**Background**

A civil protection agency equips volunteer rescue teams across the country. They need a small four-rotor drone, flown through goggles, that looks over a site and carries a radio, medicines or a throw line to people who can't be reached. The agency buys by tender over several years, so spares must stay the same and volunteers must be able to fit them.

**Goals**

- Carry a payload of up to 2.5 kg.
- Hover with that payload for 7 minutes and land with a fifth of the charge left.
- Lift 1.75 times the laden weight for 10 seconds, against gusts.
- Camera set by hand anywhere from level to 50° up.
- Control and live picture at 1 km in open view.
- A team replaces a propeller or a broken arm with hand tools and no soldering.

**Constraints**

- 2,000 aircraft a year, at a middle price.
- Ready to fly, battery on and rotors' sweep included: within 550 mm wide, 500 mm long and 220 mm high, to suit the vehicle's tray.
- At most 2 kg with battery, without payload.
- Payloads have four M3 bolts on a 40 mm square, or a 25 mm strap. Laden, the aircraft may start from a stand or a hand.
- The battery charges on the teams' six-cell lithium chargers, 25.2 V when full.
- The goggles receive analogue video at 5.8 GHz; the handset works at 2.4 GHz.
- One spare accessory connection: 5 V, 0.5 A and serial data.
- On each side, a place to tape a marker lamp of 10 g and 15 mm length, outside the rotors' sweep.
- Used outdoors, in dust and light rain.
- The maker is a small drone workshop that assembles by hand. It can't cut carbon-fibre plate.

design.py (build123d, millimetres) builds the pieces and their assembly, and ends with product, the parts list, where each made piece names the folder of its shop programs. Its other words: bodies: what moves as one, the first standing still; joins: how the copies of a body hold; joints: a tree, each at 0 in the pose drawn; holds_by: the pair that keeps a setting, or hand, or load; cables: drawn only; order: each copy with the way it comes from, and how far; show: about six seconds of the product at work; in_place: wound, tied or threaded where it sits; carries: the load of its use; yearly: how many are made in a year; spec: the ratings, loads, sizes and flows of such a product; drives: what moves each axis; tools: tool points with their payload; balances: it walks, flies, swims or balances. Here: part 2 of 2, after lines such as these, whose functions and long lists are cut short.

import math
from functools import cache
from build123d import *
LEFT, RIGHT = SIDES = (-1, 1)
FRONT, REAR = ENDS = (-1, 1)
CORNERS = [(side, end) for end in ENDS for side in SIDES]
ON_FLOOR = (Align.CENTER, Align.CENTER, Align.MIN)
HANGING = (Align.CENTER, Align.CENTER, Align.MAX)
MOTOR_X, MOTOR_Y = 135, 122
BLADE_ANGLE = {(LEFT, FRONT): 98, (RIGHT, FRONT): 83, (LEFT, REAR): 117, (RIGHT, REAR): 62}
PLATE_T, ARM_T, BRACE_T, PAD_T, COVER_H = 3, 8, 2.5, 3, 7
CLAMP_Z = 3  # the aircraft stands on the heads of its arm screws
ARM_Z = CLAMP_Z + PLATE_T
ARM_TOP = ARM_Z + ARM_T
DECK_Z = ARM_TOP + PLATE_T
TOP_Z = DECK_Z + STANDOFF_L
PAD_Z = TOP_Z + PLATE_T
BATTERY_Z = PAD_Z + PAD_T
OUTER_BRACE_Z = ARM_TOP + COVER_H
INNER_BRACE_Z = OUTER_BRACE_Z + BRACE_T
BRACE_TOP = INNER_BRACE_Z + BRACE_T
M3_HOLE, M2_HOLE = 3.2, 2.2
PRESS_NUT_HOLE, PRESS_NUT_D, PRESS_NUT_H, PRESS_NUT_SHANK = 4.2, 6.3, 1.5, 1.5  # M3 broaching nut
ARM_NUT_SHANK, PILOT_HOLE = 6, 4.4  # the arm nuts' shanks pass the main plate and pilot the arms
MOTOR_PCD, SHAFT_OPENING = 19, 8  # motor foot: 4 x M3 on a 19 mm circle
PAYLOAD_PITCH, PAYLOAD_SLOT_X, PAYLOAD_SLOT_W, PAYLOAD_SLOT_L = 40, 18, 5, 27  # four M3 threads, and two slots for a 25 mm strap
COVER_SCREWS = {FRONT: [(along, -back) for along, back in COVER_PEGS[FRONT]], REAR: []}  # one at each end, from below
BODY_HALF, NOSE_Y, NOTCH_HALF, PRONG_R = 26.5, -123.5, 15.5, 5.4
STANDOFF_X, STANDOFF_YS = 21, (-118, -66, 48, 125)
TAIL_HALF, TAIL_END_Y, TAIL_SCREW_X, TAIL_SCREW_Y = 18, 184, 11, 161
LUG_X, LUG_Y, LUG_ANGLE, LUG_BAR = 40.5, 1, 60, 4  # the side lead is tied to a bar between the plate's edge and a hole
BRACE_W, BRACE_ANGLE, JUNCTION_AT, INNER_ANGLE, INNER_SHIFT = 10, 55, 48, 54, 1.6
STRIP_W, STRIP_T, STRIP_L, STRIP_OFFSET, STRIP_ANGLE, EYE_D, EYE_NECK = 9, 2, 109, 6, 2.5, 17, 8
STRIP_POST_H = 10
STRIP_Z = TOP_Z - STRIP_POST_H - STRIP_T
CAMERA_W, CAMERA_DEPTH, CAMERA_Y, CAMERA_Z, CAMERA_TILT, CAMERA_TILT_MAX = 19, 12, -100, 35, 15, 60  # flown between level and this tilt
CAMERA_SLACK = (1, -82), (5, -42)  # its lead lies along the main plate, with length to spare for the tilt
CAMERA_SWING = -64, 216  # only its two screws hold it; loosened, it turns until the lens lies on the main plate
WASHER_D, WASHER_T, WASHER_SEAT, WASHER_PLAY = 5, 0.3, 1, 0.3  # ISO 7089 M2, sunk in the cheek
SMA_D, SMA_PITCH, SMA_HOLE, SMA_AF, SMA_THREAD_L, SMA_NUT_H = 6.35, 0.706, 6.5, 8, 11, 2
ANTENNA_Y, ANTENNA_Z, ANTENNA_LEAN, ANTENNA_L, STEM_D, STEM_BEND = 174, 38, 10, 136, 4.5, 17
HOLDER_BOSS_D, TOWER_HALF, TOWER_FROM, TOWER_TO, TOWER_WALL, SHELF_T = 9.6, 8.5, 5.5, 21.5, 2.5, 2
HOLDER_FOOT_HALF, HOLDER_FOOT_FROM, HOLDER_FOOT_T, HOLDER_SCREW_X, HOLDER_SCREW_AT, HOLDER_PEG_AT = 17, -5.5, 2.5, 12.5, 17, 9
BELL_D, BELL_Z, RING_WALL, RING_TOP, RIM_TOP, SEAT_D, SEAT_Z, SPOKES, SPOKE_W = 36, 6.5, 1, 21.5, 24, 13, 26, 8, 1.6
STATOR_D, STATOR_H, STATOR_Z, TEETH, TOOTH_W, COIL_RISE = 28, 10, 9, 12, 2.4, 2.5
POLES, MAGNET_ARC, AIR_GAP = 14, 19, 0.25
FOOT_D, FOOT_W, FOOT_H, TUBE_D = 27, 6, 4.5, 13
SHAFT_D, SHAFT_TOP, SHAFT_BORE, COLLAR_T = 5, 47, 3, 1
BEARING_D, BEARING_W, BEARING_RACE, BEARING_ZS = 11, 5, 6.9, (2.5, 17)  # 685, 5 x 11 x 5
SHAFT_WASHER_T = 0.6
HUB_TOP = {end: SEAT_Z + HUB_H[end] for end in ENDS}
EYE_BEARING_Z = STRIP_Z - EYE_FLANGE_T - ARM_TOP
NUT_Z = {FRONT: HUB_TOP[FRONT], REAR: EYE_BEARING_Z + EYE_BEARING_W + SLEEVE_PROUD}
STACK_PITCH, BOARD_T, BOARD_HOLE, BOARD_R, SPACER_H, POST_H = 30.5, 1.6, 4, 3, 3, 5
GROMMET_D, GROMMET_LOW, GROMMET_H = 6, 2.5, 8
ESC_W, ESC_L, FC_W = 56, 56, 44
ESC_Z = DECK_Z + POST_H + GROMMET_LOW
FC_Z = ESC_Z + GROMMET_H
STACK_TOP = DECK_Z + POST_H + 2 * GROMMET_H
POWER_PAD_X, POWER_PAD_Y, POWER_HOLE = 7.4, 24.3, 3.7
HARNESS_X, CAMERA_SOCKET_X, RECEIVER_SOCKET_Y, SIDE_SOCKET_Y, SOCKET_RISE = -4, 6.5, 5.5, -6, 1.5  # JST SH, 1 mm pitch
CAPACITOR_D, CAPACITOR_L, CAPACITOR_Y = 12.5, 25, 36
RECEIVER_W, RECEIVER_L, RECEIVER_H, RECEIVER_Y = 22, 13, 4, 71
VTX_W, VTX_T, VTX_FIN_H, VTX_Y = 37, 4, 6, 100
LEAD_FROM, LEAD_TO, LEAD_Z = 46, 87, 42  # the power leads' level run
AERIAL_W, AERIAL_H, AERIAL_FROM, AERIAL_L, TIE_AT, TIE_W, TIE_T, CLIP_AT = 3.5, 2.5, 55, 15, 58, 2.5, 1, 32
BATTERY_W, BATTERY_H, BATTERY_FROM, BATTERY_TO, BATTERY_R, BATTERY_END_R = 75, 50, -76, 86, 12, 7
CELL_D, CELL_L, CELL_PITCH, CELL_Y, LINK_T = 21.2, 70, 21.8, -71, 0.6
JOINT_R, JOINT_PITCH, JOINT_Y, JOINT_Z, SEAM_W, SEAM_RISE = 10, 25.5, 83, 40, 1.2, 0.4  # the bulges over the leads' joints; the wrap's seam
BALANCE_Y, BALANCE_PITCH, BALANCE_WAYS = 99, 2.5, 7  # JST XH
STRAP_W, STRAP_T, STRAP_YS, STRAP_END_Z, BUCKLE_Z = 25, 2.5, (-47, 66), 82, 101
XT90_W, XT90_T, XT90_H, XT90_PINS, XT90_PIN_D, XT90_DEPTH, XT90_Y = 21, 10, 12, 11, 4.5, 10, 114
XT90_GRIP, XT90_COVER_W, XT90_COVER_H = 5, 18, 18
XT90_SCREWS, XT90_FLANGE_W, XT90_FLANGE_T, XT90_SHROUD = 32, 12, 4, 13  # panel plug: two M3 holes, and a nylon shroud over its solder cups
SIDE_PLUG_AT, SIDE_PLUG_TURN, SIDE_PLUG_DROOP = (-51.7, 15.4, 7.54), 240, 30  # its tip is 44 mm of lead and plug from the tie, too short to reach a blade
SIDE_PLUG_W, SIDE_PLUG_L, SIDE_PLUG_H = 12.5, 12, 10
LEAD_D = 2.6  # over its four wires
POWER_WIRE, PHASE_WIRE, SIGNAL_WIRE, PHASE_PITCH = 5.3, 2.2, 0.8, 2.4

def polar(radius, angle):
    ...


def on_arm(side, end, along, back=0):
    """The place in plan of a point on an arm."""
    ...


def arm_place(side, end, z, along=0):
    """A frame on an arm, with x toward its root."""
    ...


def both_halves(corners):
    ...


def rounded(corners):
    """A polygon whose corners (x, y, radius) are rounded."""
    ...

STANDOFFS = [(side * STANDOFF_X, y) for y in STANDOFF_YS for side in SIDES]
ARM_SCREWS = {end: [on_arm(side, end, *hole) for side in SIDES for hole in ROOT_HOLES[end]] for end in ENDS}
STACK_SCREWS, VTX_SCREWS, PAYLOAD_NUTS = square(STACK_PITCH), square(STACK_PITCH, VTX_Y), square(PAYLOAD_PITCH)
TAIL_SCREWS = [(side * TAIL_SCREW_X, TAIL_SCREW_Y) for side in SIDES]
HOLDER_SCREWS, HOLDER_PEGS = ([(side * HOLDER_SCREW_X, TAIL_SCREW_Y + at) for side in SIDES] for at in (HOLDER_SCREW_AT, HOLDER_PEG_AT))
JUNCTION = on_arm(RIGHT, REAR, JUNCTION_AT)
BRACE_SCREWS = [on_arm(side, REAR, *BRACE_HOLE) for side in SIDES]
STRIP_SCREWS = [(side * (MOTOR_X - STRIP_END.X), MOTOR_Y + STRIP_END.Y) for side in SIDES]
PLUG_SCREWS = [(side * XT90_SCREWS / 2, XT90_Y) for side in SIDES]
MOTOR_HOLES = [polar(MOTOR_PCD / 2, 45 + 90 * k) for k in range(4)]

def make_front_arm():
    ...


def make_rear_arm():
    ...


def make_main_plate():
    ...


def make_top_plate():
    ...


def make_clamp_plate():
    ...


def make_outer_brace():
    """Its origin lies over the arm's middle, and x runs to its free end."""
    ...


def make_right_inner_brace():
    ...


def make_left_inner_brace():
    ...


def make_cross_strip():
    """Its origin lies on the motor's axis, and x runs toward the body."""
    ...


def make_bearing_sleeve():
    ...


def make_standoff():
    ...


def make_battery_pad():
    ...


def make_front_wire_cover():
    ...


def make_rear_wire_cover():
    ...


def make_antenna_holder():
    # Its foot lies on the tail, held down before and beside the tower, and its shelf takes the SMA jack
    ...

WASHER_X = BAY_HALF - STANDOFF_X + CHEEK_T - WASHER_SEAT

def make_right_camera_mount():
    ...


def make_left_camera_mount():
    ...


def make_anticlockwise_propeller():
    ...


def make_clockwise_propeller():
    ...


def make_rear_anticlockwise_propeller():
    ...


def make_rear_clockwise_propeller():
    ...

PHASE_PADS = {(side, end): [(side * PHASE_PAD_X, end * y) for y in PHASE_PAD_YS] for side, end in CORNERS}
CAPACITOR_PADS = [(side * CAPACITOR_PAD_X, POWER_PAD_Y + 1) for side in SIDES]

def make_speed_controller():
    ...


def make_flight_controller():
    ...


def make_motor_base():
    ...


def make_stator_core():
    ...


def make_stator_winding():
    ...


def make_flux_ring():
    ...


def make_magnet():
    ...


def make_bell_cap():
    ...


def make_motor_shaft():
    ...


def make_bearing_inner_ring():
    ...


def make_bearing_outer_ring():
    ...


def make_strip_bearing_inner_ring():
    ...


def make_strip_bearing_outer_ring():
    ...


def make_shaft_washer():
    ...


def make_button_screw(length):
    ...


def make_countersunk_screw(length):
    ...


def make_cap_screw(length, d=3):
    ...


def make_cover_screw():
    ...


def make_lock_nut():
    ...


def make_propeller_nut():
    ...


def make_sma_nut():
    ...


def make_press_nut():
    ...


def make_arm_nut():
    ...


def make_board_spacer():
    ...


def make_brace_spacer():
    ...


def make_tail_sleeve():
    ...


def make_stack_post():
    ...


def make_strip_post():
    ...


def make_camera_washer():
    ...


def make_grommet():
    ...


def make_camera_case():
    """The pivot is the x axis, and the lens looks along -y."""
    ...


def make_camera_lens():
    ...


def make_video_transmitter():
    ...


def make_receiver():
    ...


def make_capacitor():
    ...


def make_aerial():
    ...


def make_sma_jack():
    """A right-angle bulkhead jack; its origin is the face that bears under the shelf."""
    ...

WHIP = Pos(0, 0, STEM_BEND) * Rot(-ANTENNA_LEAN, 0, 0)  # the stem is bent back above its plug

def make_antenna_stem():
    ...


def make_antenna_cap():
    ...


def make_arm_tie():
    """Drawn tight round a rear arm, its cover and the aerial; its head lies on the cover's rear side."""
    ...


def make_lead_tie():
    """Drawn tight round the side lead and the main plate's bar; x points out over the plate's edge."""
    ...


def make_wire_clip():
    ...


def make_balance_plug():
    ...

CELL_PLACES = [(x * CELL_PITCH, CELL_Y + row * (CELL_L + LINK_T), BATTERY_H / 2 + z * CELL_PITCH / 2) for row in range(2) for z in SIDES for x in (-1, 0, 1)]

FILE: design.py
def link_place(column, row):
    return Pos(column * CELL_PITCH, CELL_Y - LINK_T + row * (CELL_L + LINK_T), BATTERY_Z + BATTERY_H / 2) * ALONG_Y


def make_battery_wrap():
    with BuildPart() as wrap:
        with BuildSketch(Plane.XZ.offset(-BATTERY_FROM)), Locations((0, BATTERY_H / 2)):
            RectangleRounded(BATTERY_W, BATTERY_H, BATTERY_R)
        extrude(amount=BATTERY_FROM - BATTERY_TO)
        fillet(wrap.faces().sort_by(Axis.Y)[0].edges() + wrap.faces().sort_by(Axis.Y)[-1].edges(), BATTERY_END_R)
        with BuildSketch(Plane.XZ.offset(-BATTERY_FROM)), Locations((0, BATTERY_H / 3)):
            SlotOverall(BATTERY_W - 2 * BATTERY_END_R - 4, 8)  # the wrap's folded end
        extrude(amount=0.8, taper=40)
        with BuildSketch(Plane.XY.offset(BATTERY_H / 3)), Locations((0, BATTERY_FROM - SEAM_RISE)):
            RectangleRounded(BATTERY_W + 2 * SEAM_RISE, 2 * BATTERY_END_R + 1, BATTERY_END_R + SEAM_RISE, align=(Align.CENTER, Align.MIN))  # its seam, round both corners
        extrude(amount=SEAM_W / 2, both=True)
        with Locations((0, JOINT_Y, JOINT_Z)), GridLocations(JOINT_PITCH, 0, 3, 1):
            Sphere(JOINT_R)  # the leads' joints under the wrap
        with BuildSketch(Plane.XZ.offset(LINK_T - CELL_Y)), Locations((0, BATTERY_H / 2)):
            RectangleRounded(2 * CELL_PITCH + CELL_D, CELL_PITCH + CELL_D, CELL_D / 2)
        extrude(amount=-2 * CELL_L - 3 * LINK_T, mode=Mode.SUBTRACT)
        with Locations(Plane.XZ.offset(-BATTERY_TO)), Locations((0, BATTERY_H / 4)):
            Hole(3, BATTERY_TO - CELL_Y - 2 * CELL_L)  # the balance lead's opening
    return wrap.part


def make_battery_cell():
    with BuildPart() as cell:
        Cylinder(CELL_D / 2, CELL_L, align=ON_FLOOR)
        fillet(cell.edges().filter_by(GeomType.CIRCLE), 0.8)
    return cell.part


def make_cell_link():
    with BuildPart() as link:
        with BuildSketch():
            SlotCenterToCenter(CELL_PITCH, 10, rotation=90)
        extrude(amount=LINK_T)
    return link.part


def make_cell_bridge():
    with BuildPart() as link:
        with BuildSketch():
            RectangleRounded(CELL_PITCH + 10, CELL_PITCH + 10, 5)
            RectangleRounded(CELL_PITCH - 10, CELL_PITCH - 10, 2, mode=Mode.SUBTRACT)
        extrude(amount=LINK_T)
    return link.part


def strap_outline(out):
    """The strap's run round the battery and under the top plate, so far outside what it wraps."""
    half, top = BATTERY_W / 2 + out, BATTERY_Z + BATTERY_H + out
    return rounded(both_halves([(BODY_HALF + 0.35 * out + 0.2, TOP_Z - out, out + 0.3), (half, BATTERY_Z + 4 - 0.5 * out, BATTERY_R + out), (half, top, BATTERY_R + out)]))


def make_strap():
    with BuildPart() as strap:
        extrude(Plane.XZ * strap_outline(2 * STRAP_T), STRAP_W / 2, both=True)
        split(bisect_by=Plane.XY.offset(STRAP_END_Z))  # the hook-and-loop lap, over the top
        extrude(Plane.XZ * strap_outline(STRAP_T), STRAP_W / 2, both=True)
        extrude(Plane.XZ * strap_outline(0), STRAP_W / 2, both=True, mode=Mode.SUBTRACT)
        for way in ENDS:  # the seam between the lap and the band under it
            seam = Plane.XZ.offset(way * STRAP_W / 2) * (strap_outline(STRAP_T + 0.6) - strap_outline(STRAP_T))
            extrude(seam, 1, both=True, mode=Mode.SUBTRACT)
        with Locations((16, 0, BATTERY_Z + BATTERY_H + 2 * STRAP_T)):
            Box(BATTERY_W, STRAP_W, 1.2, align=(Align.MIN, Align.CENTER, Align.CENTER), mode=Mode.SUBTRACT)  # the step to the thin pull tab
        add(make_strap_buckle(), mode=Mode.SUBTRACT)
    return strap.part


def make_strap_buckle():
    with BuildPart() as buckle:
        with BuildSketch(Plane.YZ.offset(-BATTERY_W / 2 - STRAP_T)), Locations((0, BUCKLE_Z)):
            RectangleRounded(STRAP_W + 5, 11, 3)
            RectangleRounded(STRAP_W + 1, 7, 1, mode=Mode.SUBTRACT)
        extrude(amount=1, both=True)
    return buckle.part


def xt90_outline(less=0, width=XT90_W):
    w, t = width / 2 - less, XT90_T / 2 - less
    return rounded([(-w, -t, 0.5), (w - 2.5, -t, 0.5), (w, 2.5 - t, 0.5), (w, t - 2.5, 0.5), (w - 2.5, t, 0.5), (-w, t, 0.5)])


def make_power_inlet():
    """Its origin is the flange's underside; only nylon passes the plate."""
    with BuildPart() as inlet:
        with BuildSketch():
            RectangleRounded(XT90_SCREWS + 9, XT90_FLANGE_W, 4)
        extrude(amount=XT90_FLANGE_T)
        extrude(xt90_outline(), XT90_H)
        extrude(xt90_outline(), -XT90_SHROUD)
        extrude(Plane.XY.offset(XT90_H) * xt90_outline(0.9), -XT90_DEPTH, mode=Mode.SUBTRACT)
        with GridLocations(XT90_PINS, 0, 2, 1):
            Cylinder(XT90_PIN_D / 2, XT90_H - 1, align=ON_FLOOR)
        with GridLocations(XT90_SCREWS, 0, 2, 1):
            Hole(M3_HOLE / 2)
    return inlet.part


def make_battery_plug():
    with BuildPart() as plug:
        loft([Plane.XY.offset(XT90_GRIP) * xt90_outline(), Plane.XY.offset(XT90_GRIP + XT90_COVER_H) * xt90_outline(width=XT90_COVER_W)])
        extrude(xt90_outline(), XT90_GRIP)
        extrude(xt90_outline(0.95), 0.2 - XT90_DEPTH)
        with GridLocations(XT90_PINS, 0, 2, 1):
            Cylinder(XT90_PIN_D / 2, XT90_DEPTH, align=HANGING, mode=Mode.SUBTRACT)
    return plug.part


def make_side_plug():
    """Its leads enter at y = 0, and its nose points to -y."""
    with BuildPart() as plug:
        Box(SIDE_PLUG_W, SIDE_PLUG_L, SIDE_PLUG_H, align=(Align.CENTER, Align.MAX, Align.MIN))
        fillet(plug.edges(), 0.6)
        with Locations((2, -1, 2)):
            Box(8, 3, SIDE_PLUG_H - 3, align=(Align.CENTER, Align.MIN, Align.MIN))  # lead entry
        with Locations((0, 1 - SIDE_PLUG_L, 4)):
            Box(5.5, 7, 5, align=(Align.CENTER, Align.MAX, Align.MIN))
            Box(5, 11, 4, align=(Align.CENTER, Align.MAX, Align.MIN))
        with Locations((0, -SIDE_PLUG_L - 10, 6)):
            Box(3.4, 12, 2.4, mode=Mode.SUBTRACT)
    return plug.part


# Places

UPSIDE_DOWN = Rot(180, 0, 0)
ALONG_Y = Rot(-90, 0, 0)
MOTORS = [arm_place(side, end, ARM_TOP) for side, end in CORNERS]
ROTORS = [Pos(side * MOTOR_X, end * MOTOR_Y, ARM_TOP) * Rot(0, 0, BLADE_ANGLE[side, end]) for side, end in CORNERS]
CAMERA = Pos(0, CAMERA_Y, CAMERA_Z) * Rot(-CAMERA_TILT, 0, 0)
WASHER_SEATS = [Pos(side * (STANDOFF_X + WASHER_X), CAMERA_Y, CAMERA_Z) * Rot(0, side * 90, 0) for side in SIDES]
ANTENNA = Pos(0, ANTENNA_Y, ANTENNA_Z)
LEAD_TIE = Pos(-LUG_X, LUG_Y, DECK_Z) * Rot(0, 0, 270 - LUG_ANGLE)
SIDE_PLUG = Pos(SIDE_PLUG_AT) * Rot(0, 0, SIDE_PLUG_TURN) * Rot(SIDE_PLUG_DROOP, 0, 0)


def turned_over(over, thickness):
    """A flat piece serves the other side turned over."""
    return Pos(0, 0, thickness) * UPSIDE_DOWN if over else Location()


def toward(side, angle):
    """A turn by that angle on the right, and its mirror image on the left."""
    return Rot(0, 0, 90 + side * (angle - 90))


def copies(piece, places):
    return [place * piece for place in places]


def above(places, z):
    return [Pos(x, y, z) for x, y in places]


def below(places, z):
    return [Pos(x, y, z) * UPSIDE_DOWN for x, y in places]


if __name__ == "__main__":
    assembly = Compound(children=[
        Pos(0, 0, ARM_TOP) * make_main_plate(),  # Main plate-1
        *copies(make_front_arm(), [arm_place(side, FRONT, ARM_Z) * turned_over(side == RIGHT, ARM_T) for side in SIDES]),  # Front arm
        *copies(make_rear_arm(), [arm_place(side, REAR, ARM_Z) * turned_over(side == RIGHT, ARM_T) for side in SIDES]),  # Rear arm
        Pos(0, 0, CLAMP_Z) * make_clamp_plate(),  # Clamp plate-1
        *copies(make_arm_nut(), above(ARM_SCREWS[FRONT] + ARM_SCREWS[REAR], DECK_Z)),  # Arm nut
        *copies(make_press_nut(), below(TAIL_SCREWS + HOLDER_SCREWS, ARM_TOP) + below(PLUG_SCREWS, TOP_Z) + above(PAYLOAD_NUTS, ARM_Z)),  # Press nut
        *copies(make_cap_screw(16), below(ARM_SCREWS[FRONT] + ARM_SCREWS[REAR], CLAMP_Z)),  # Arm screw
        *copies(make_standoff(), above(STANDOFFS, DECK_Z)),  # Standoff
        *copies(make_button_screw(10), below(STANDOFFS, ARM_TOP) + above(STANDOFFS, PAD_Z)),  # Standoff screw
        Pos(0, 0, TOP_Z) * make_top_plate(),  # Top plate-1
        Pos(0, 0, PAD_Z) * make_battery_pad(),  # Battery pad-1
        *copies(make_front_wire_cover(), [arm_place(side, FRONT, ARM_TOP) for side in SIDES]),  # Front wire cover
        *copies(make_cover_screw(), [arm_place(side, FRONT, ARM_Z) * place for side in SIDES for place in below(COVER_SCREWS[FRONT], 0)]),  # Cover screw
        *copies(make_rear_wire_cover(), [arm_place(side, REAR, ARM_TOP) for side in SIDES]),  # Rear wire cover
        *copies(make_outer_brace(), [Pos(side * JUNCTION[0], JUNCTION[1], OUTER_BRACE_Z) * toward(side, -BRACE_ANGLE) for side in SIDES]),  # Outer brace
        Pos(-JUNCTION[0], JUNCTION[1], INNER_BRACE_Z) * make_left_inner_brace(),  # Left inner brace-1
        Pos(*JUNCTION, INNER_BRACE_Z) * make_right_inner_brace(),  # Right inner brace-1
        *copies(make_countersunk_screw(22), above(BRACE_SCREWS, INNER_BRACE_Z)),  # Brace screw
        *copies(make_brace_spacer(), above(BRACE_SCREWS, ARM_TOP)),  # Brace spacer
        *copies(make_lock_nut(), below(BRACE_SCREWS, ARM_Z)),  # Brace nut
        *copies(make_tail_sleeve(), above(TAIL_SCREWS, DECK_Z)),  # Tail sleeve
        *copies(make_button_screw(16), above(TAIL_SCREWS, BRACE_TOP)),  # Tail screw
        *copies(make_cross_strip(), [Pos(side * MOTOR_X, MOTOR_Y, STRIP_Z) * toward(side, 180 + STRIP_ANGLE) * turned_over(side == RIGHT, STRIP_T) for side in SIDES]),  # Cross strip
        *copies(make_strip_post(), above(STRIP_SCREWS, STRIP_Z + STRIP_T)),  # Strip post
        *copies(make_button_screw(6), below(STRIP_SCREWS, STRIP_Z)),  # Post screw
        *copies(make_button_screw(8), above(STRIP_SCREWS, PAD_Z)),  # Strip screw
        *copies(make_strip_bearing_outer_ring(), [motor * Pos(0, 0, EYE_BEARING_Z) for motor in MOTORS[2:]]),  # Strip bearing outer ring
        *copies(make_strip_bearing_inner_ring(), [rotor * Pos(0, 0, EYE_BEARING_Z) for rotor in ROTORS[2:]]),  # Strip bearing inner ring
        *copies(make_bearing_sleeve(), [rotor * Pos(0, 0, HUB_TOP[REAR]) for rotor in ROTORS[2:]]),  # Bearing sleeve
        *copies(make_wire_clip(), [arm_place(side, REAR, ARM_TOP, CLIP_AT) for side in SIDES]),  # Wire clip
        *copies(make_motor_base(), MOTORS),  # Motor base
        *copies(make_stator_core(), MOTORS),  # Stator core
        *copies(make_stator_winding(), MOTORS),  # Stator winding
        *copies(make_bearing_outer_ring(), [motor * Pos(0, 0, z) for motor in MOTORS for z in BEARING_ZS]),  # Bearing outer ring
        *copies(make_bearing_inner_ring(), [rotor * Pos(0, 0, z) for rotor in ROTORS for z in BEARING_ZS]),  # Bearing inner ring
        *copies(make_motor_shaft(), ROTORS),  # Motor shaft
        *copies(make_bell_cap(), ROTORS),  # Bell cap
        *copies(make_flux_ring(), ROTORS),  # Flux ring
        *copies(make_magnet(), [rotor * Rot(0, 0, k * 360 / POLES) for rotor in ROTORS for k in range(POLES)]),  # Magnet
        *copies(make_shaft_washer(), ROTORS),  # Shaft washer
        *copies(make_button_screw(6), [rotor * Pos(0, 0, BEARING_ZS[0] - SHAFT_WASHER_T) * UPSIDE_DOWN for rotor in ROTORS]),  # Shaft screw
        *copies(make_button_screw(12), [motor * place for motor in MOTORS for place in below(MOTOR_HOLES, -ARM_T)]),  # Motor screw
        ROTORS[0] * Pos(0, 0, SEAT_Z) * make_clockwise_propeller(),  # Clockwise propeller-1
        ROTORS[1] * Pos(0, 0, SEAT_Z) * make_anticlockwise_propeller(),  # Anticlockwise propeller-1
        ROTORS[2] * Pos(0, 0, SEAT_Z) * make_rear_anticlockwise_propeller(),  # Rear anticlockwise propeller-1
        ROTORS[3] * Pos(0, 0, SEAT_Z) * make_rear_clockwise_propeller(),  # Rear clockwise propeller-1
        *copies(make_propeller_nut(), [rotor * Pos(0, 0, NUT_Z[end]) for rotor, (_, end) in zip(ROTORS, CORNERS)]),  # Propeller nut
        *copies(make_button_screw(30), below(STACK_SCREWS, ARM_TOP)),  # Stack screw
        *copies(make_stack_post(), above(STACK_SCREWS, DECK_Z)),  # Stack post
        *copies(make_board_spacer(), above(VTX_SCREWS, DECK_Z)),  # Board spacer
        *copies(make_grommet(), above(STACK_SCREWS, ESC_Z - GROMMET_LOW) + above(STACK_SCREWS, FC_Z - GROMMET_LOW)),  # Grommet
        Pos(0, 0, ESC_Z) * make_speed_controller(),  # Speed controller-1
        Pos(0, 0, FC_Z) * make_flight_controller(),  # Flight controller-1
        *copies(make_lock_nut(), above(STACK_SCREWS, STACK_TOP) + above(VTX_SCREWS, DECK_Z + SPACER_H + VTX_T)),  # Board nut
        Pos(0, CAPACITOR_Y, DECK_Z + CAPACITOR_D / 2) * ALONG_Y * make_capacitor(),  # Capacitor-1
        Pos(0, RECEIVER_Y, DECK_Z) * make_receiver(),  # Receiver-1
        *copies(make_aerial(), [arm_place(side, REAR, ARM_TOP + COVER_H, AERIAL_FROM) for side in SIDES]),  # Receiver aerial
        *copies(make_arm_tie(), [arm_place(side, REAR, ARM_Z, TIE_AT) * Rot(0, 0, 180 * (side == RIGHT)) for side in SIDES]),  # Arm tie
        Pos(0, VTX_Y, DECK_Z + SPACER_H) * make_video_transmitter(),  # Video transmitter-1
        *copies(make_button_screw(16), below(VTX_SCREWS, ARM_TOP)),  # Transmitter screw
        Pos(0, TAIL_SCREW_Y, DECK_Z) * make_antenna_holder(),  # Antenna holder-1
        *copies(make_button_screw(8), above(HOLDER_SCREWS, DECK_Z + HOLDER_FOOT_T)),  # Holder screw
        ANTENNA * Pos(0, 0, -SHELF_T) * make_sma_jack(),  # SMA jack-1
        ANTENNA * make_sma_nut(),  # SMA nut-1
        ANTENNA * Pos(0, 0, SMA_NUT_H + 1) * make_antenna_stem(),  # Antenna stem-1
        ANTENNA * Pos(0, 0, SMA_NUT_H + 1) * WHIP * make_antenna_cap(),  # Antenna cap-1
        Pos(*STANDOFFS[0], DECK_Z) * make_left_camera_mount(),  # Left camera mount-1
        Pos(*STANDOFFS[1], DECK_Z) * make_right_camera_mount(),  # Right camera mount-1
        CAMERA * make_camera_case(),  # Camera case-1
        CAMERA * make_camera_lens(),  # Camera lens-1
        *copies(make_camera_washer(), WASHER_SEATS),  # Camera washer
        *copies(make_cap_screw(8, 2), [seat * Pos(0, 0, WASHER_T) for seat in WASHER_SEATS]),  # Camera screw
        Pos(0, XT90_Y, PAD_Z) * make_power_inlet(),  # Power inlet-1
        *copies(make_button_screw(10), above(PLUG_SCREWS, PAD_Z + XT90_FLANGE_T)),  # Inlet screw
        Pos(0, XT90_Y, PAD_Z + XT90_H) * make_battery_plug(),  # Battery plug-1
        Pos(0, 0, BATTERY_Z) * make_battery_wrap(),  # Battery wrap-1
        *copies(make_battery_cell(), [Pos(x, y, BATTERY_Z + z) * ALONG_Y for x, y, z in CELL_PLACES]),  # Battery cell
        *copies(make_cell_link(), [link_place(1, 0), link_place(-1, 1), link_place(0, 1), link_place(1, 1), link_place(-1, 2)]),  # Cell link
        *copies(make_cell_bridge(), [link_place(-0.5, 0), link_place(0.5, 2)]),  # Cell bridge
        Pos(0, BALANCE_Y, PAD_Z) * make_balance_plug(),  # Balance plug-1
        *copies(make_strap(), [Pos(0, y, 0) for y in STRAP_YS]),  # Strap
        *copies(make_strap_buckle(), [Pos(0, y, 0) for y in STRAP_YS]),  # Strap buckle
        SIDE_PLUG * make_side_plug(),  # Side plug-1
        LEAD_TIE * make_lead_tie(),  # Lead tie-1
    ])


# Wiring

def cable(d, colour, *way):
    """way: a point and a direction each, on the frame unless a body's name leads."""
    return {"d": d, "finish": f"{colour} rubber", "through": [[stop[0] if len(stop) == 3 else "frame", list(stop[-2]), list(Vector(stop[-1]).normalized())] for stop in way]}


def along_arm(side, end, along, back, z, veer=0, rise=0):
    here = Vector(*on_arm(side, end, along, back), z)
    return here, Vector(*on_arm(side, end, along + 1, back + veer), z + rise) - here


def placed(place, point, direction):
    return (place * Pos(point)).position, (place * Pos(direction)).position - place.position


def phase_wire(side, end, k):
    """From the winding, under the cover and round the arm screw to its pad."""
    lane, low, pad_z = (k - 1) * PHASE_PITCH, ARM_TOP + PHASE_WIRE / 2 + 0.2, ESC_Z + BOARD_T + PHASE_WIRE / 2
    start = [(9.5, lane, ARM_TOP + STATOR_Z - COIL_RISE - 0.8, 0, -0.7), (21, lane, low)]
    if end == FRONT:
        x, y = PHASE_PADS[side, end][k]
        run = [(82, lane, low), (97, lane + 2.3, low + 2, 0.45, 0.25), (107, 1.2 * lane + 10.5, low + 4, 0.8, 0.15), (118, 1.1 * lane + 15, low + 6.5, 0.15, 0.3), (131, lane + 16.5, pad_z - 1.2, 0.3, 0.25)]
        last = [((x + side * (3.6 + lane), 2 - ESC_L / 2, pad_z), (-0.25 * side, 1, 0)), ((x, y, pad_z), (-0.35 * side, 1, 0))]
    else:
        x, y = PHASE_PADS[side, end][2 - k]
        run = [(72, lane, low), (88, lane + 1.5, low + 0.5, 0.1, 0.1), (103, lane + 3.5, low + 2.2, 0.1, 0.2), (116, lane + 6, low + 6, 0, 0.3)]
        last = [((x + side * (7 - lane), y + 11, pad_z - 0.5), (-0.35 * side, -1, 0.05)), ((x, y, pad_z), (-0.8 * side, -0.7, 0))]
    return cable(PHASE_WIRE, "black", *[along_arm(side, end, *stop) for stop in start + run], *last)


def aerial_lead(side):
    tail, inward = along_arm(side, REAR, AERIAL_FROM + AERIAL_L, 0, OUTER_BRACE_Z + AERIAL_H / 2)
    return cable(1.4, "black", ((side * RECEIVER_W / 2, RECEIVER_Y - 4, DECK_Z + RECEIVER_H / 2), (side, -0.4, 0.1)), ((side * 41, 57.5, 22.5), (side, 0.15, 0)),
                 (along_arm(side, REAR, 95, 2.5, OUTER_BRACE_Z + 1)[0], (side, 0.4, 0)), (tail, -inward))


def side_wire(k, colour):
    across, up = polar(0.75, 45 + 90 * k)
    socket = ((-FC_W / 2 + 0.5, SIDE_SOCKET_Y + (k - 1) % 4 - 1.5, FC_TOP), (-1, 0, 0))
    drop = ((-35 - up, -10 + across, 28), (-0.3, 0.1, -1))
    tied = placed(LEAD_TIE, (-across, 0, LEAD_D / 2 + up), (0, -1, 0))
    free = [((-46.3 + 0.8 * across, 8.5 + 0.8 * across, 17.9 + 1.2 * up), (-1, 1, -0.2)), placed(SIDE_PLUG, (2 - 1.4 * across, 2, 6 + up), (0, -1, 0))]
    return cable(1, colour, socket, drop, tied, *free)


def balance_wire(k):
    lane = k - BALANCE_WAYS // 2
    return cable(1.1, "red" if k == 0 else "black", ((0.7 * lane, BATTERY_TO - 1, BATTERY_Z + BATTERY_H / 4 + k % 2 - 0.5), (0.1 * lane, 1, -0.5)),
                 ((BALANCE_PITCH * lane, BALANCE_Y, PAD_Z + 2), (0, 1, -0.3)))


def inlet_lead(side):
    return (side * XT90_PINS / 2, XT90_Y - 1, PAD_Z - XT90_SHROUD), (0, 0.8, 0.7)


def power_pad(side):
    return (side * POWER_PAD_X, POWER_PAD_Y, ESC_Z + BOARD_T), (0, 0.35, 1)


ESC_TOP, FC_TOP = ESC_Z + BOARD_T + SOCKET_RISE, FC_Z + BOARD_T + SOCKET_RISE
PLUG_TOP = PAD_Z + XT90_H + XT90_GRIP + XT90_COVER_H
VTX_Z = DECK_Z + SPACER_H + VTX_T / 2

# Rails: VBAT, 19.8 to 25.2 V from the battery through the XT90 pair, on 10 AWG to the speed controller.
#   It takes 13 A in hover, 46 A with the full payload, 135 A to lift twice that weight and 176 A with all four drives at their peak.
#   The flight controller reads the shunt and allows 80 A lasting, 135 A for 10 s and 176 A for 1 s.
#   Plugs (90 A lasting, 180 A for 10 s), leads (120 A) and pack (140 A, 200 A for 5 s) all bear that. A main fuse would drop the aircraft, so it has none.
#   9 V 1 A and 5 V 1.5 A from the flight controller's converters. 4.7 V through a diode each from that 5 V and from USB, so that neither feeds the other.
#   3.3 V 0.3 A from a regulator on the 4.7 V, and a quiet 3.3 V from a second one for the gyro alone.
# Each motor: one channel of the speed controller (45 A for seconds), three 18 AWG phase wires. It senses back-EMF and brakes electrically: no encoder, no brake.
# Flight controller: VBAT behind a 2 A fuse, ground, four DShot signals, current and telemetry by the eight-way harness. Gyro and barometer sit on it.
# Camera, three-way plug: 5 V, ground, video. Transmitter, five-way: 9 V, two grounds, video, control; coaxial pigtail to the antenna.
# Receiver, four-way: 4.7 V, ground, serial pair; one coaxial lead to each aerial.
# Side plug, six-way at the board: 5 V behind a 0.5 A current limiter, ground, a spare serial pair
# The signal leads end in JST SH plugs, no two alike, which sit in the boards' sockets and aren't drawn
# Stop: disarming or a lost link stops all four drives; pulling the XT90 isolates them. There is no switch.
# The pack has no protection board: the flight controller watches its voltage, and the charger its cells through the balance lead.
CABLES = [
    *[phase_wire(side, end, k) for side, end in CORNERS for k in range(3)],
    cable(POWER_WIRE, "#f0622a", ((4, XT90_Y + XT90_T / 2, PLUG_TOP - 3), (-0.85, 0.5, 0.15)), ((-18, XT90_Y + 8.5, PLUG_TOP - 0.5), (-1, -0.25, 0)),
          ((-37.5, XT90_Y - 11, PLUG_TOP - 4), (-0.25, -1, -0.15)), ((-33, BATTERY_TO - 1.5, PLUG_TOP - 6), (0.5, -0.85, -0.05))),
    cable(POWER_WIRE, "black", ((XT90_COVER_W / 2, XT90_Y + 2, PLUG_TOP - 3), (0.85, -0.5, 0)), ((21, XT90_Y - 15, PLUG_TOP - 2), (0.2, -1, 0)), ((22, BATTERY_TO, PLUG_TOP - 2), (0, -1, 0))),
    *[cable(POWER_WIRE, colour, power_pad(side), *[((side * POWER_PAD_X, y, LEAD_Z), (0, 1, 0)) for y in (LEAD_FROM, LEAD_TO)], inlet_lead(side)) for side, colour in zip(SIDES, ("red", "black"))],
    *[balance_wire(k) for k in range(BALANCE_WAYS)],
    *[cable(1, colour, ((x, y, ESC_Z + BOARD_T), (0, 1, 0.7)), ((x, CAPACITOR_Y, DECK_Z + CAPACITOR_D / 2 + 2), (0, 1, -0.45))) for (x, y), colour in zip(CAPACITOR_PADS, ("red", "black"))],
    *[cable(SIGNAL_WIRE, colour, ((x, 0.5 - ESC_L / 2, ESC_TOP), (0, -1, 0)), ((x, -4.5 - ESC_L / 2, (ESC_TOP + FC_TOP) / 2), (0, 0, 1)), ((x, -ESC_L / 2, FC_TOP), (0, 1, 0)), ((x, 0.5 - FC_W / 2, FC_TOP), (0, 1, 0)))
      for x, colour in zip((HARNESS_X + k - 3.5 for k in range(8)), ("red", "black", *["white"] * 6))],
    *[cable(SIGNAL_WIRE, colour, ("camera", *placed(CAMERA, (k, CAMERA_DEPTH / 2, -4), (0, 1, 0))), *[((k + x, y, DECK_Z + 2), (0.1, 1, 0)) for x, y in CAMERA_SLACK],
            ((CAMERA_SOCKET_X + k, -4.5 - ESC_L / 2, ESC_TOP), (0, 0, 1)), ((CAMERA_SOCKET_X + k, 0.5 - FC_W / 2, FC_TOP), (0, 1, 0)))
      for k, colour in zip((-1, 0, 1), ("red", "black", "yellow"))],
    *[cable(SIGNAL_WIRE, colour, ((k, FC_W / 2 - 0.5, FC_TOP), (0, 1, 0)), ((k, 32, FC_TOP), (0, 1, 0)), ((k, 64, 31), (0, 1, -0.2)), ((k, VTX_Y - VTX_W / 2, VTX_Z + 1), (0, 1, -0.2)))
      for k, colour in zip(range(-2, 3), ("red", "black", "black", "yellow", "green"))],
    *[cable(SIGNAL_WIRE, colour, ((0.5 - FC_W / 2, RECEIVER_SOCKET_Y - k, FC_TOP), (-1, 0, 0)), ((-k - 28, 13, FC_TOP), (0, 1, 0)), ((-k - 13, 42, 32), (0.3, 1, -0.25)),
            ((-k - 9, 62, 26), (0.2, 1, -0.3)), ((-k - 7, RECEIVER_Y - 2, DECK_Z + RECEIVER_H), (0.1, 0.6, -1)))
      for k, colour in zip((-1.5, -0.5, 0.5, 1.5), ("red", "black", "white", "blue"))],
    *[aerial_lead(side) for side in SIDES],
    cable(2, "#b9825a", ((0, VTX_Y + VTX_W / 2, VTX_Z), (0, 1, 0.3)), ((0, TAIL_SCREW_Y - BRACE_W, BRACE_TOP + 4), (0, 1, 0.15)), placed(ANTENNA, (0, -6, -SHELF_T - 4.5), (0, 1, 0))),
    *[side_wire(k, colour) for k, colour in enumerate(("#2f8a45", "black", "#f08a3a", "#e8c850"))],
]


# Product

def each(name, count, first=1):
    return [f"{name}-{k}" for k in range(first, first + count)]


def made(name, material, finish):
    return {name: {"folder": name.lower().replace(" ", "_"), "material": material, "finish": finish}}


def bought(unit, material, finish, grams, **more):
    return {"bought": unit, "material": material, "finish": finish, "grams": grams, **more}


def thread(d, pitch, start, stop, male=False):
    return {"male": male, "d": d, "pitch": pitch, "from": list(start), "to": list(stop)}


def put(names, way, travel):
    return {"put": names, "from": list(way), "travel": travel}


def stator(k):
    return [f"Motor base-{k}", f"Stator core-{k}", f"Stator winding-{k}", *each("Bearing outer ring", 2, 2 * k - 1)]


def bell(k):
    return [f"Bell cap-{k}", f"Flux ring-{k}", f"Motor shaft-{k}", f"Shaft washer-{k}", f"Shaft screw-{k}", *each("Bearing inner ring", 2, 2 * k - 1), *each("Magnet", POLES, POLES * (k - 1) + 1)]


UP, DOWN = (0, 0, 1), (0, 0, -1)
ROTOR_NAMES = ["front left rotor", "front right rotor", "rear left rotor", "rear right rotor"]
PROPELLERS = ["Clockwise propeller-1", "Anticlockwise propeller-1", "Rear anticlockwise propeller-1", "Rear clockwise propeller-1"]
TURNS = [-1, 1, 1, -1]
THREAD_LOCKED = [*zip(each("Arm screw", 8), each("Arm nut", 8)), *zip(each("Tail screw", 2) + each("Holder screw", 2) + each("Inlet screw", 2), each("Press nut", 6)),
                 *zip(each("Standoff screw", 16), 2 * each("Standoff", 8)),
                 *zip(each("Post screw", 2) + each("Strip screw", 2), 2 * each("Strip post", 2)), *zip(each("Stack screw", 4), each("Stack post", 4)),
                 *zip(each("Transmitter screw", 4), each("Board spacer", 4)), *zip(each("Brace screw", 2), each("Brace spacer", 2)),
                 *zip(each("Motor screw", 16), sorted(4 * each("Motor base", 4))), *zip(each("Shaft screw", 4), each("Motor shaft", 4))]
CARBON, BLACK = "#323234 plastic", "#1c1c1e plastic"
MOTOR = "brushless outrunner motor 2810, 1100 KV, 25.2 V 45 A, shaft 5, with epoxy-coated windings and sealed bearings"
BATTERY = "lithium-ion battery pack 6S2P of tabless 21700 cells, 22.2 V 8 Ah, 140 A lasting, 200 A for 5 s, with balance lead and XT90 plug"
FPV_CAMERA = "FPV micro camera 19 x 19, 1500 lines, 5 V 0.6 W, with brass M2 inserts"
VIDEO_ANTENNA = "video antenna 5.8 GHz RHCP, SMA plug, 150 long"
EYE_BEARING = "flanged ball bearing MF117ZZ, 7 x 11 x 3, shielded, stainless, 43,000 rpm"
STRAP = "hook-and-loop strap 25 x 350 with steel buckle"


def braces(name, k):
    """One side's braces are built aside and bonded in a jig; the screw's end then pilots them into the arm."""
    return {"group": f"{name.lower()} braces", "steps": [{"put": [f"Outer brace-{k}"]}, put([f"Brace screw-{k}"], UP, 30), put([f"Brace spacer-{k}"], DOWN, 25), put([f"{name} inner brace-1"], UP, 10)]}


def strip(side, k):
    """A cross strip is built aside, set on the motor's shaft and swung in under the top plate."""
    return [{"group": f"strip {k}", "steps": [{"put": [f"Cross strip-{k}"]}, put([f"Strip bearing outer ring-{k}", f"Strip bearing inner ring-{k}"], DOWN, 10),
                                              put([f"Bearing sleeve-{k}"], DOWN, 10), put([f"Strip post-{k}"], UP, 10), put([f"Post screw-{k}"], DOWN, 10)]},
            {**put([f"@strip {k}"], UP, 20), "turn": {"at": [side * MOTOR_X, MOTOR_Y, STRIP_Z], "axis": [0, 0, side], "angle": 30}}]


def flight(turns, seconds):
    return {"move": {name: way * 360 * turns for name, way in zip(ROTOR_NAMES, TURNS)}, "seconds": seconds, "steady": True}


product = {
    "name": "Braced 8-inch FPV quadcopter",
    "yearly": 2000,
    "pieces": {
        **{name: entry for plate in ("Main plate", "Top plate", "Front arm", "Rear arm", "Clamp plate", "Outer brace", "Left inner brace", "Right inner brace", "Cross strip")
           for name, entry in made(plate, "phenolic laminate", CARBON).items()},
        **made("Bearing sleeve", "stainless steel 303", "stainless steel"),
        **made("Standoff", "aluminium 7075-T6", "black anodised"),
        **made("Battery pad", "rubber EPDM", "#2a2a2c rubber"),
        **made("Front wire cover", "ASA", CARBON),
        **made("Rear wire cover", "ASA", CARBON),
        **made("Left camera mount", "TPU", "#2a2a2c plastic"),
        **made("Right camera mount", "TPU", "#2a2a2c plastic"),
        **made("Antenna holder", "PA6", BLACK),
        **made("Clockwise propeller", "PA6-GF30", "#3c3c3e plastic"),
        **made("Anticlockwise propeller", "PA6-GF30", "#3c3c3e plastic"),
        **made("Rear clockwise propeller", "PA6-GF30", "#3c3c3e plastic"),
        **made("Rear anticlockwise propeller", "PA6-GF30", "#3c3c3e plastic"),
        **made("Speed controller", "FR4", "black plastic"),
        **made("Flight controller", "FR4", "blue plastic"),
        "Motor base": bought(MOTOR, "aluminium 7075", "black anodised", 5, threads=[thread(3, 0.5, (x, y, 0), (x, y, FOOT_H)) for x, y in MOTOR_HOLES]),
        "Stator core": bought(MOTOR, "electrical steel", "#202824 paint", 20),
        "Stator winding": bought(MOTOR, "copper", "copper", 11),
        "Bearing outer ring": bought(MOTOR, "bearing steel", "steel", 1),
        "Bearing inner ring": bought(MOTOR, "bearing steel", "steel", 0.5),
        "Motor shaft": bought(MOTOR, "titanium", "stainless steel", 2.4, threads=[thread(SHAFT_D, 0.8, (0, 0, SHAFT_TOP), (0, 0, SEAT_Z + 4), True), thread(3, 0.5, (0, 0, BEARING_ZS[0]), (0, 0, BEARING_ZS[0] + 8))]),
        "Bell cap": bought(MOTOR, "aluminium 7075", "#3a3a3c anodised", 4),
        "Flux ring": bought(MOTOR, "steel", "#262628 paint", 12),
        "Magnet": bought(MOTOR, "neodymium", "nickel", 0.95),
        "Shaft washer": bought(MOTOR, "brass", "brass", 0.15),
        "Shaft screw": bought(MOTOR, "steel", "blackened steel", 0.5, threads=[thread(3, 0.5, (0, 0, 0), (0, 0, -6), True)]),
        "Propeller nut": bought("flanged nylon-insert lock nut M5, DIN 6926", "steel", "blackened steel", 2, threads=[thread(SHAFT_D, 0.8, (0, 0, 0), (0, 0, 7.1))]),
        "Press nut": bought("broaching press nut M3 with knurled shank, for a 4.2 hole", "steel", "zinc steel", 0.35, threads=[thread(3, 0.5, (0, 0, PRESS_NUT_H), (0, 0, -PRESS_NUT_SHANK))]),
        "Arm screw": {"bought": "ISO4762 M3x16", "finish": "blackened steel"},
        "Arm nut": bought("flanged press-in nut M3 with knurled shank 6 long, for a 4.2 hole", "steel", "zinc steel", 0.55, threads=[thread(3, 0.5, (0, 0, PRESS_NUT_H), (0, 0, -ARM_NUT_SHANK))]),
        "Strip bearing outer ring": bought(EYE_BEARING, "stainless steel", "stainless steel", 0.55),
        "Strip bearing inner ring": bought(EYE_BEARING, "stainless steel", "stainless steel", 0.25),
        "Cover screw": {"bought": "TAPPING 2.2x13", "finish": "blackened steel"},
        "Holder screw": {"bought": "ISO7380 M3x8", "finish": "blackened steel"},
        "Standoff screw": {"bought": "ISO7380 M3x10", "finish": "stainless steel"},
        "Motor screw": {"bought": "ISO7380 M3x12", "finish": "blackened steel"},
        "Brace screw": {"bought": "ISO10642 M3x22", "finish": "blackened steel"},
        "Tail screw": {"bought": "ISO7380 M3x16", "finish": "blackened steel"},
        "Strip screw": {"bought": "ISO7380 M3x8", "finish": "blackened steel"},
        "Post screw": {"bought": "ISO7380 M3x6", "finish": "blackened steel"},
        "Stack screw": {"bought": "ISO7380 M3x30", "finish": "blackened steel"},
        "Transmitter screw": {"bought": "ISO7380 M3x16", "finish": "blackened steel"},
        "Inlet screw": {"bought": "ISO7380 M3x10", "finish": "blackened steel"},
        "Camera screw": {"bought": "ISO4762 M2x8", "finish": "blackened steel"},
        "Camera washer": {"bought": "ISO7089 M2"},
        "Brace nut": {"bought": "ISO10511 M3"},
        "Board nut": {"bought": "ISO10511 M3"},
        "Strip post": bought("hexagon spacer M3 x 10, tapped right through, 5.5 across flats, brass", "brass", "nickel", 1.7, threads=[thread(3, 0.5, (0, 0, 0), (0, 0, STRIP_POST_H))]),
        "Stack post": bought("hexagon spacer M3 x 5, tapped right through, 5.5 across flats, brass", "brass", "brass", 0.88, threads=[thread(3, 0.5, (0, 0, 0), (0, 0, POST_H))]),
        "Brace spacer": bought("round spacer M3 x 7, tapped right through, outside 5, brass", "brass", "nickel", 0.75, threads=[thread(3, 0.5, (0, 0, 0), (0, 0, COVER_H))]),
        "Tail sleeve": bought("aluminium round spacer M3 x 6.5, plain, outside 6", "aluminium", "aluminium", 0.35),
        "Wire clip": bought("self-adhesive wire clip, nylon", "pa66", "black plastic", 0.1),
        "Board spacer": bought("hexagon spacer M3 x 3, tapped right through, 5.5 across flats, brass", "brass", "brass", 0.5, threads=[thread(3, 0.5, (0, 0, 0), (0, 0, SPACER_H))]),
        "Grommet": bought("silicone damping grommet M3 x 8, for a 4 mm hole", "silicone", "yellow rubber", 0.16),
        "Capacitor": bought("low-ESR electrolytic capacitor 1000 uF 35 V, 12.5 x 25", "aluminium", "#174a38 plastic", 4.5),
        "Receiver": bought("2.4 GHz diversity control receiver, 5 V 0.5 W (from 4.5 V), in shrink sleeve", "FR4", "black plastic", 2),
        "Receiver aerial": bought("2.4 GHz sleeve aerial on a coaxial lead", "copper", "black rubber", 0.6),
        "Arm tie": bought("cable tie 2.5 x 100, nylon, 80 N", "pa66", "#4a4a4c plastic", 0.3, flexible=True),
        "Lead tie": bought("cable tie 2.5 x 100, nylon, 80 N", "pa66", "black plastic", 0.2, flexible=True),
        "Video transmitter": bought("video transmitter 5.8 GHz 2.5 W, 9 V 1 A, with heat sink, holes 30.5", "aluminium", "black anodised", 17),
        "SMA jack": bought("SMA bulkhead jack, right angle, on a pigtail", "brass", "gold", 3.5, threads=[thread(SMA_D, SMA_PITCH, (0, 0, SMA_THREAD_L), (0, 0, 1), True)]),
        "SMA nut": bought("SMA panel nut 1/4-36", "brass", "gold", 0.4, threads=[thread(SMA_D, SMA_PITCH, (0, 0, 0), (0, 0, SMA_NUT_H))]),
        "Antenna stem": bought(VIDEO_ANTENNA, "copper", "#1c1c1e rubber", 9, threads=[thread(SMA_D, SMA_PITCH, (0, 0, 0), (0, 0, SMA_THREAD_L - SHELF_T - SMA_NUT_H - 1))]),
        "Antenna cap": bought(VIDEO_ANTENNA, "PC", "#b0101c plastic", 1.6),
        "Camera case": bought(FPV_CAMERA, "ABS", BLACK, 7.5, threads=[thread(2, 0.4, (side * CAMERA_W / 2, 0, 0), (side * (CAMERA_W / 2 - 4), 0, 0)) for side in SIDES]),
        "Camera lens": bought(FPV_CAMERA, "glass", "#2c2630 plastic", 0.5),
        "Power inlet": bought("XT90 panel plug with flange and shroud, 90 A lasting, 180 A for 10 s", "nylon", "#f5b80c plastic", 10),
        "Battery plug": bought("XT90 socket with right-angle cover, 90 A lasting, 180 A for 10 s", "nylon", "#f5b80c plastic", 9),
        "Battery wrap": bought(BATTERY, "PVC", "#161618 plastic", 30),
        "Battery cell": bought(BATTERY, "steel", "#5a8f6a plastic", 68),
        "Cell link": bought(BATTERY, "nickel", "nickel", 0.8),
        "Cell bridge": bought(BATTERY, "nickel", "nickel", 2.2),
        "Balance plug": bought(BATTERY, "nylon", "white plastic", 0.6),
        "Strap": bought(STRAP, "fabric", "#1f1f1f fabric", 9),
        "Strap buckle": bought(STRAP, "steel", "zinc steel", 2),
        "Side plug": bought("four-way accessory plug, keyed", "nylon", "#86d28c plastic", 2),
    },
    "bodies": {"frame": ["Main plate-1"], "camera": ["Camera case-1", "Camera lens-1", *each("Camera screw", 2)],
               **{name: [*bell(k + 1), PROPELLERS[k], f"Propeller nut-{k + 1}", *[f"Bearing sleeve-{k - 1}", f"Strip bearing inner ring-{k - 1}"] * (CORNERS[k][1] == REAR)]
                  for k, name in enumerate(ROTOR_NAMES)}},
    "joins": [*[[name, "Main plate-1", "press"] for name in each("Arm nut", 8) + each("Press nut", 4)],
              *[[name, "Top plate-1", "press"] for name in each("Press nut", 2, 5)],
              *[[name, "Clamp plate-1", "press"] for name in each("Press nut", 4, 7)],
              # The braces' laps are bonded with toughened epoxy on sanded faces, and the strips' bearings with epoxy
              ["Left inner brace-1", "Outer brace-1", "glue"], ["Right inner brace-1", "Outer brace-2", "glue"],
              *[[f"Strip bearing {ring} ring-{k}", f"{seat}-{k}", "glue"] for ring, seat in (("outer", "Cross strip"), ("inner", "Bearing sleeve")) for k in (1, 2)],
              *[[screw, female, "glue"] for screw, female in THREAD_LOCKED],
              *[[f"{piece}-{k}", f"{seat}-{k}", "glue"] for piece, seat in (("Wire clip", "Rear arm"), ("Receiver aerial", "Rear wire cover")) for k in (1, 2)],
              ["Battery pad-1", "Top plate-1", "glue"], ["Receiver-1", "Main plate-1", "glue"], ["Capacitor-1", "Main plate-1", "glue"],
              *[[f"Arm tie-{k}", f"Rear arm-{k}", "tie"] for k in (1, 2)], ["Lead tie-1", "Main plate-1", "tie"],
              *[[strap, piece, "tie"] for strap in each("Strap", 2) for piece in ("Top plate-1", "Battery wrap-1")],
              *[[link, f"Battery cell-{k}", "weld"] for link, k in zip(each("Cell link", 5) + each("Cell bridge", 2), (3, 1, 2, 3, 7, 1, 8))],
              # The plug is held by its sprung contacts and pulled by hand
              ["Battery plug-1", "Power inlet-1", "press"]],
    "joints": [*[{"name": name, "type": "hinge", "on": "frame", "moves": name, "at": list(rotor.position), "axis": list(UP)} for name, rotor in zip(ROTOR_NAMES, ROTORS)],
               {"name": "camera tilt", "type": "hinge", "on": "frame", "moves": "camera", "at": [0, CAMERA_Y, CAMERA_Z], "axis": [-1, 0, 0],
                "range": [tilt - CAMERA_TILT for tilt in CAMERA_SWING], "holds_by": ["Left camera mount-1", "Camera case-1"]}],
    "drives": [{"joint": name, "by": [f"Stator core-{k + 1}", f"Flux ring-{k + 1}"], "rated": 0.2, "peak": 0.38, "speed": 108000, "brake": False} for k, name in enumerate(ROTOR_NAMES)],
    # The payload is bolted or strapped under the clamp plate; so laden, the aircraft starts from a stand or a hand
    "tools": [{"on": "Clamp plate-1", "at": [0, 0, CLAMP_Z], "payload_kg": 2.5}],
    "balances": True,
    "cables": CABLES,
    "order": [
        {"put": ["Main plate-1"]},
        put(each("Arm nut", 8), UP, 10),
        # From the underside
        put(each("Press nut", 4), DOWN, 15),
        put(each("Standoff", 8) + each("Stack post", 4) + each("Board spacer", 4), UP, 35),
        put(each("Standoff screw", 8) + each("Stack screw", 4) + each("Transmitter screw", 4), DOWN, 35),
        put(each("Front arm", 2) + each("Rear arm", 2), DOWN, 15),
        {"group": "clamp plate", "steps": [{"put": ["Clamp plate-1"]}, put(each("Press nut", 4, 7), UP, 10)]},
        put(["@clamp plate"], DOWN, 10),
        put(each("Arm screw", 8), DOWN, 20),
        *[put(stator(k) + bell(k), UP, 20) for k in range(1, 5)],
        put(each("Front wire cover", 2), UP, 30),
        put(each("Motor screw", 16) + each("Cover screw", 4), DOWN, 15),
        # From the top
        {"group": "speed controller", "steps": [{"put": ["Speed controller-1"]}, put(each("Grommet", 4), UP, 10)]},
        put(["@speed controller"], UP, 50),
        {"group": "flight controller", "steps": [{"put": ["Flight controller-1"]}, put(each("Grommet", 4, 5), UP, 10)]},
        put(["@flight controller"], UP, 50),
        put(["Video transmitter-1", "Receiver-1", "Capacitor-1"], UP, 50),
        put(each("Board nut", 8), UP, 15),
        put(["Power inlet-1"], UP, 25),  # it comes on the speed controller's leads, soldered and shrouded on the bench
        put(each("Rear wire cover", 2) + each("Wire clip", 2), UP, 15),
        {"group": "antenna holder", "steps": [{"put": ["Antenna holder-1"]}, put(["SMA jack-1"], DOWN, 35), put(["SMA nut-1"], UP, 12)]},
        put(["@antenna holder"], UP, 20),
        put(each("Holder screw", 2) + each("Tail sleeve", 2), UP, 25),
        braces("Left", 1),
        put(["@left braces"], UP, 22),
        braces("Right", 2),
        put(["@right braces"], UP, 22),
        put(each("Tail screw", 2), UP, 30),
        put(each("Brace nut", 2), DOWN, 10),
        put(each("Receiver aerial", 2), UP, 10),
        {"put": each("Arm tie", 2), "in_place": "tied"},
        {"group": "camera", "steps": [{"put": ["Camera case-1", "Camera lens-1"]},
                                      *[put([name], (side, 0, 0), 12) for name, side in zip(("Left camera mount-1", "Right camera mount-1", *each("Camera washer", 2), *each("Camera screw", 2)), 3 * SIDES)]]},
        put(["@camera"], UP, 50),
        {"group": "top", "steps": [{"put": ["Top plate-1"]}, put(each("Press nut", 2, 5), DOWN, 10), put(["Battery pad-1"], UP, 10)]},
        {"put": ["@top"], "path": [[0, -25, 0], [0, 0, 20]]},  # its slot slides in under the inlet's flange
        put(each("Standoff screw", 8, 9) + each("Inlet screw", 2), UP, 15),
        put(["Antenna stem-1", "Antenna cap-1"], UP, 12),
        put(["Side plug-1"], (-1, 0, 0), 20),
        {"put": ["Lead tie-1"], "in_place": "tied"},
        put(PROPELLERS, UP, 25),
        *strip(LEFT, 1),
        *strip(RIGHT, 2),
        put(each("Strip screw", 2), UP, 15),
        put(each("Propeller nut", 4), UP, 15),
        put(["Battery wrap-1", *each("Battery cell", 12), *each("Cell link", 5), *each("Cell bridge", 2), "Balance plug-1"], UP, 30),
        put(each("Strap buckle", 2), (-1, 0, 0), 10),  # the buckles come sewn into their straps
        {"put": each("Strap", 2), "in_place": "tied"},
        put(["Battery plug-1"], UP, 15),
    ],
    "show": [{"move": {"camera tilt": -CAMERA_TILT}, "seconds": 0.6}, {"move": {"camera tilt": CAMERA_TILT_MAX - CAMERA_TILT}, "seconds": 0.9},
             flight(1, 1.2), flight(5, 1.5), flight(14, 2)],
    "carries": [{"on": ["Clamp plate-1"], "newtons": 25}],
    "spec": {"grams": 1600, "volts": 25.2, "watts": 1800, "mates": [["Main plate-1", f"holes {STACK_PITCH}"], ["Clamp plate-1", f"holes {PAYLOAD_PITCH}"], ["Front arm-1", f"PCD {MOTOR_PCD}"]],
             "loads": [{"on": f"{arm}-1", "newtons": 25, "way": list(UP), "at": [-MOTOR_X, end * MOTOR_Y, ARM_TOP]} for arm, end in (("Front arm", FRONT), ("Rear arm", REAR))]},
}
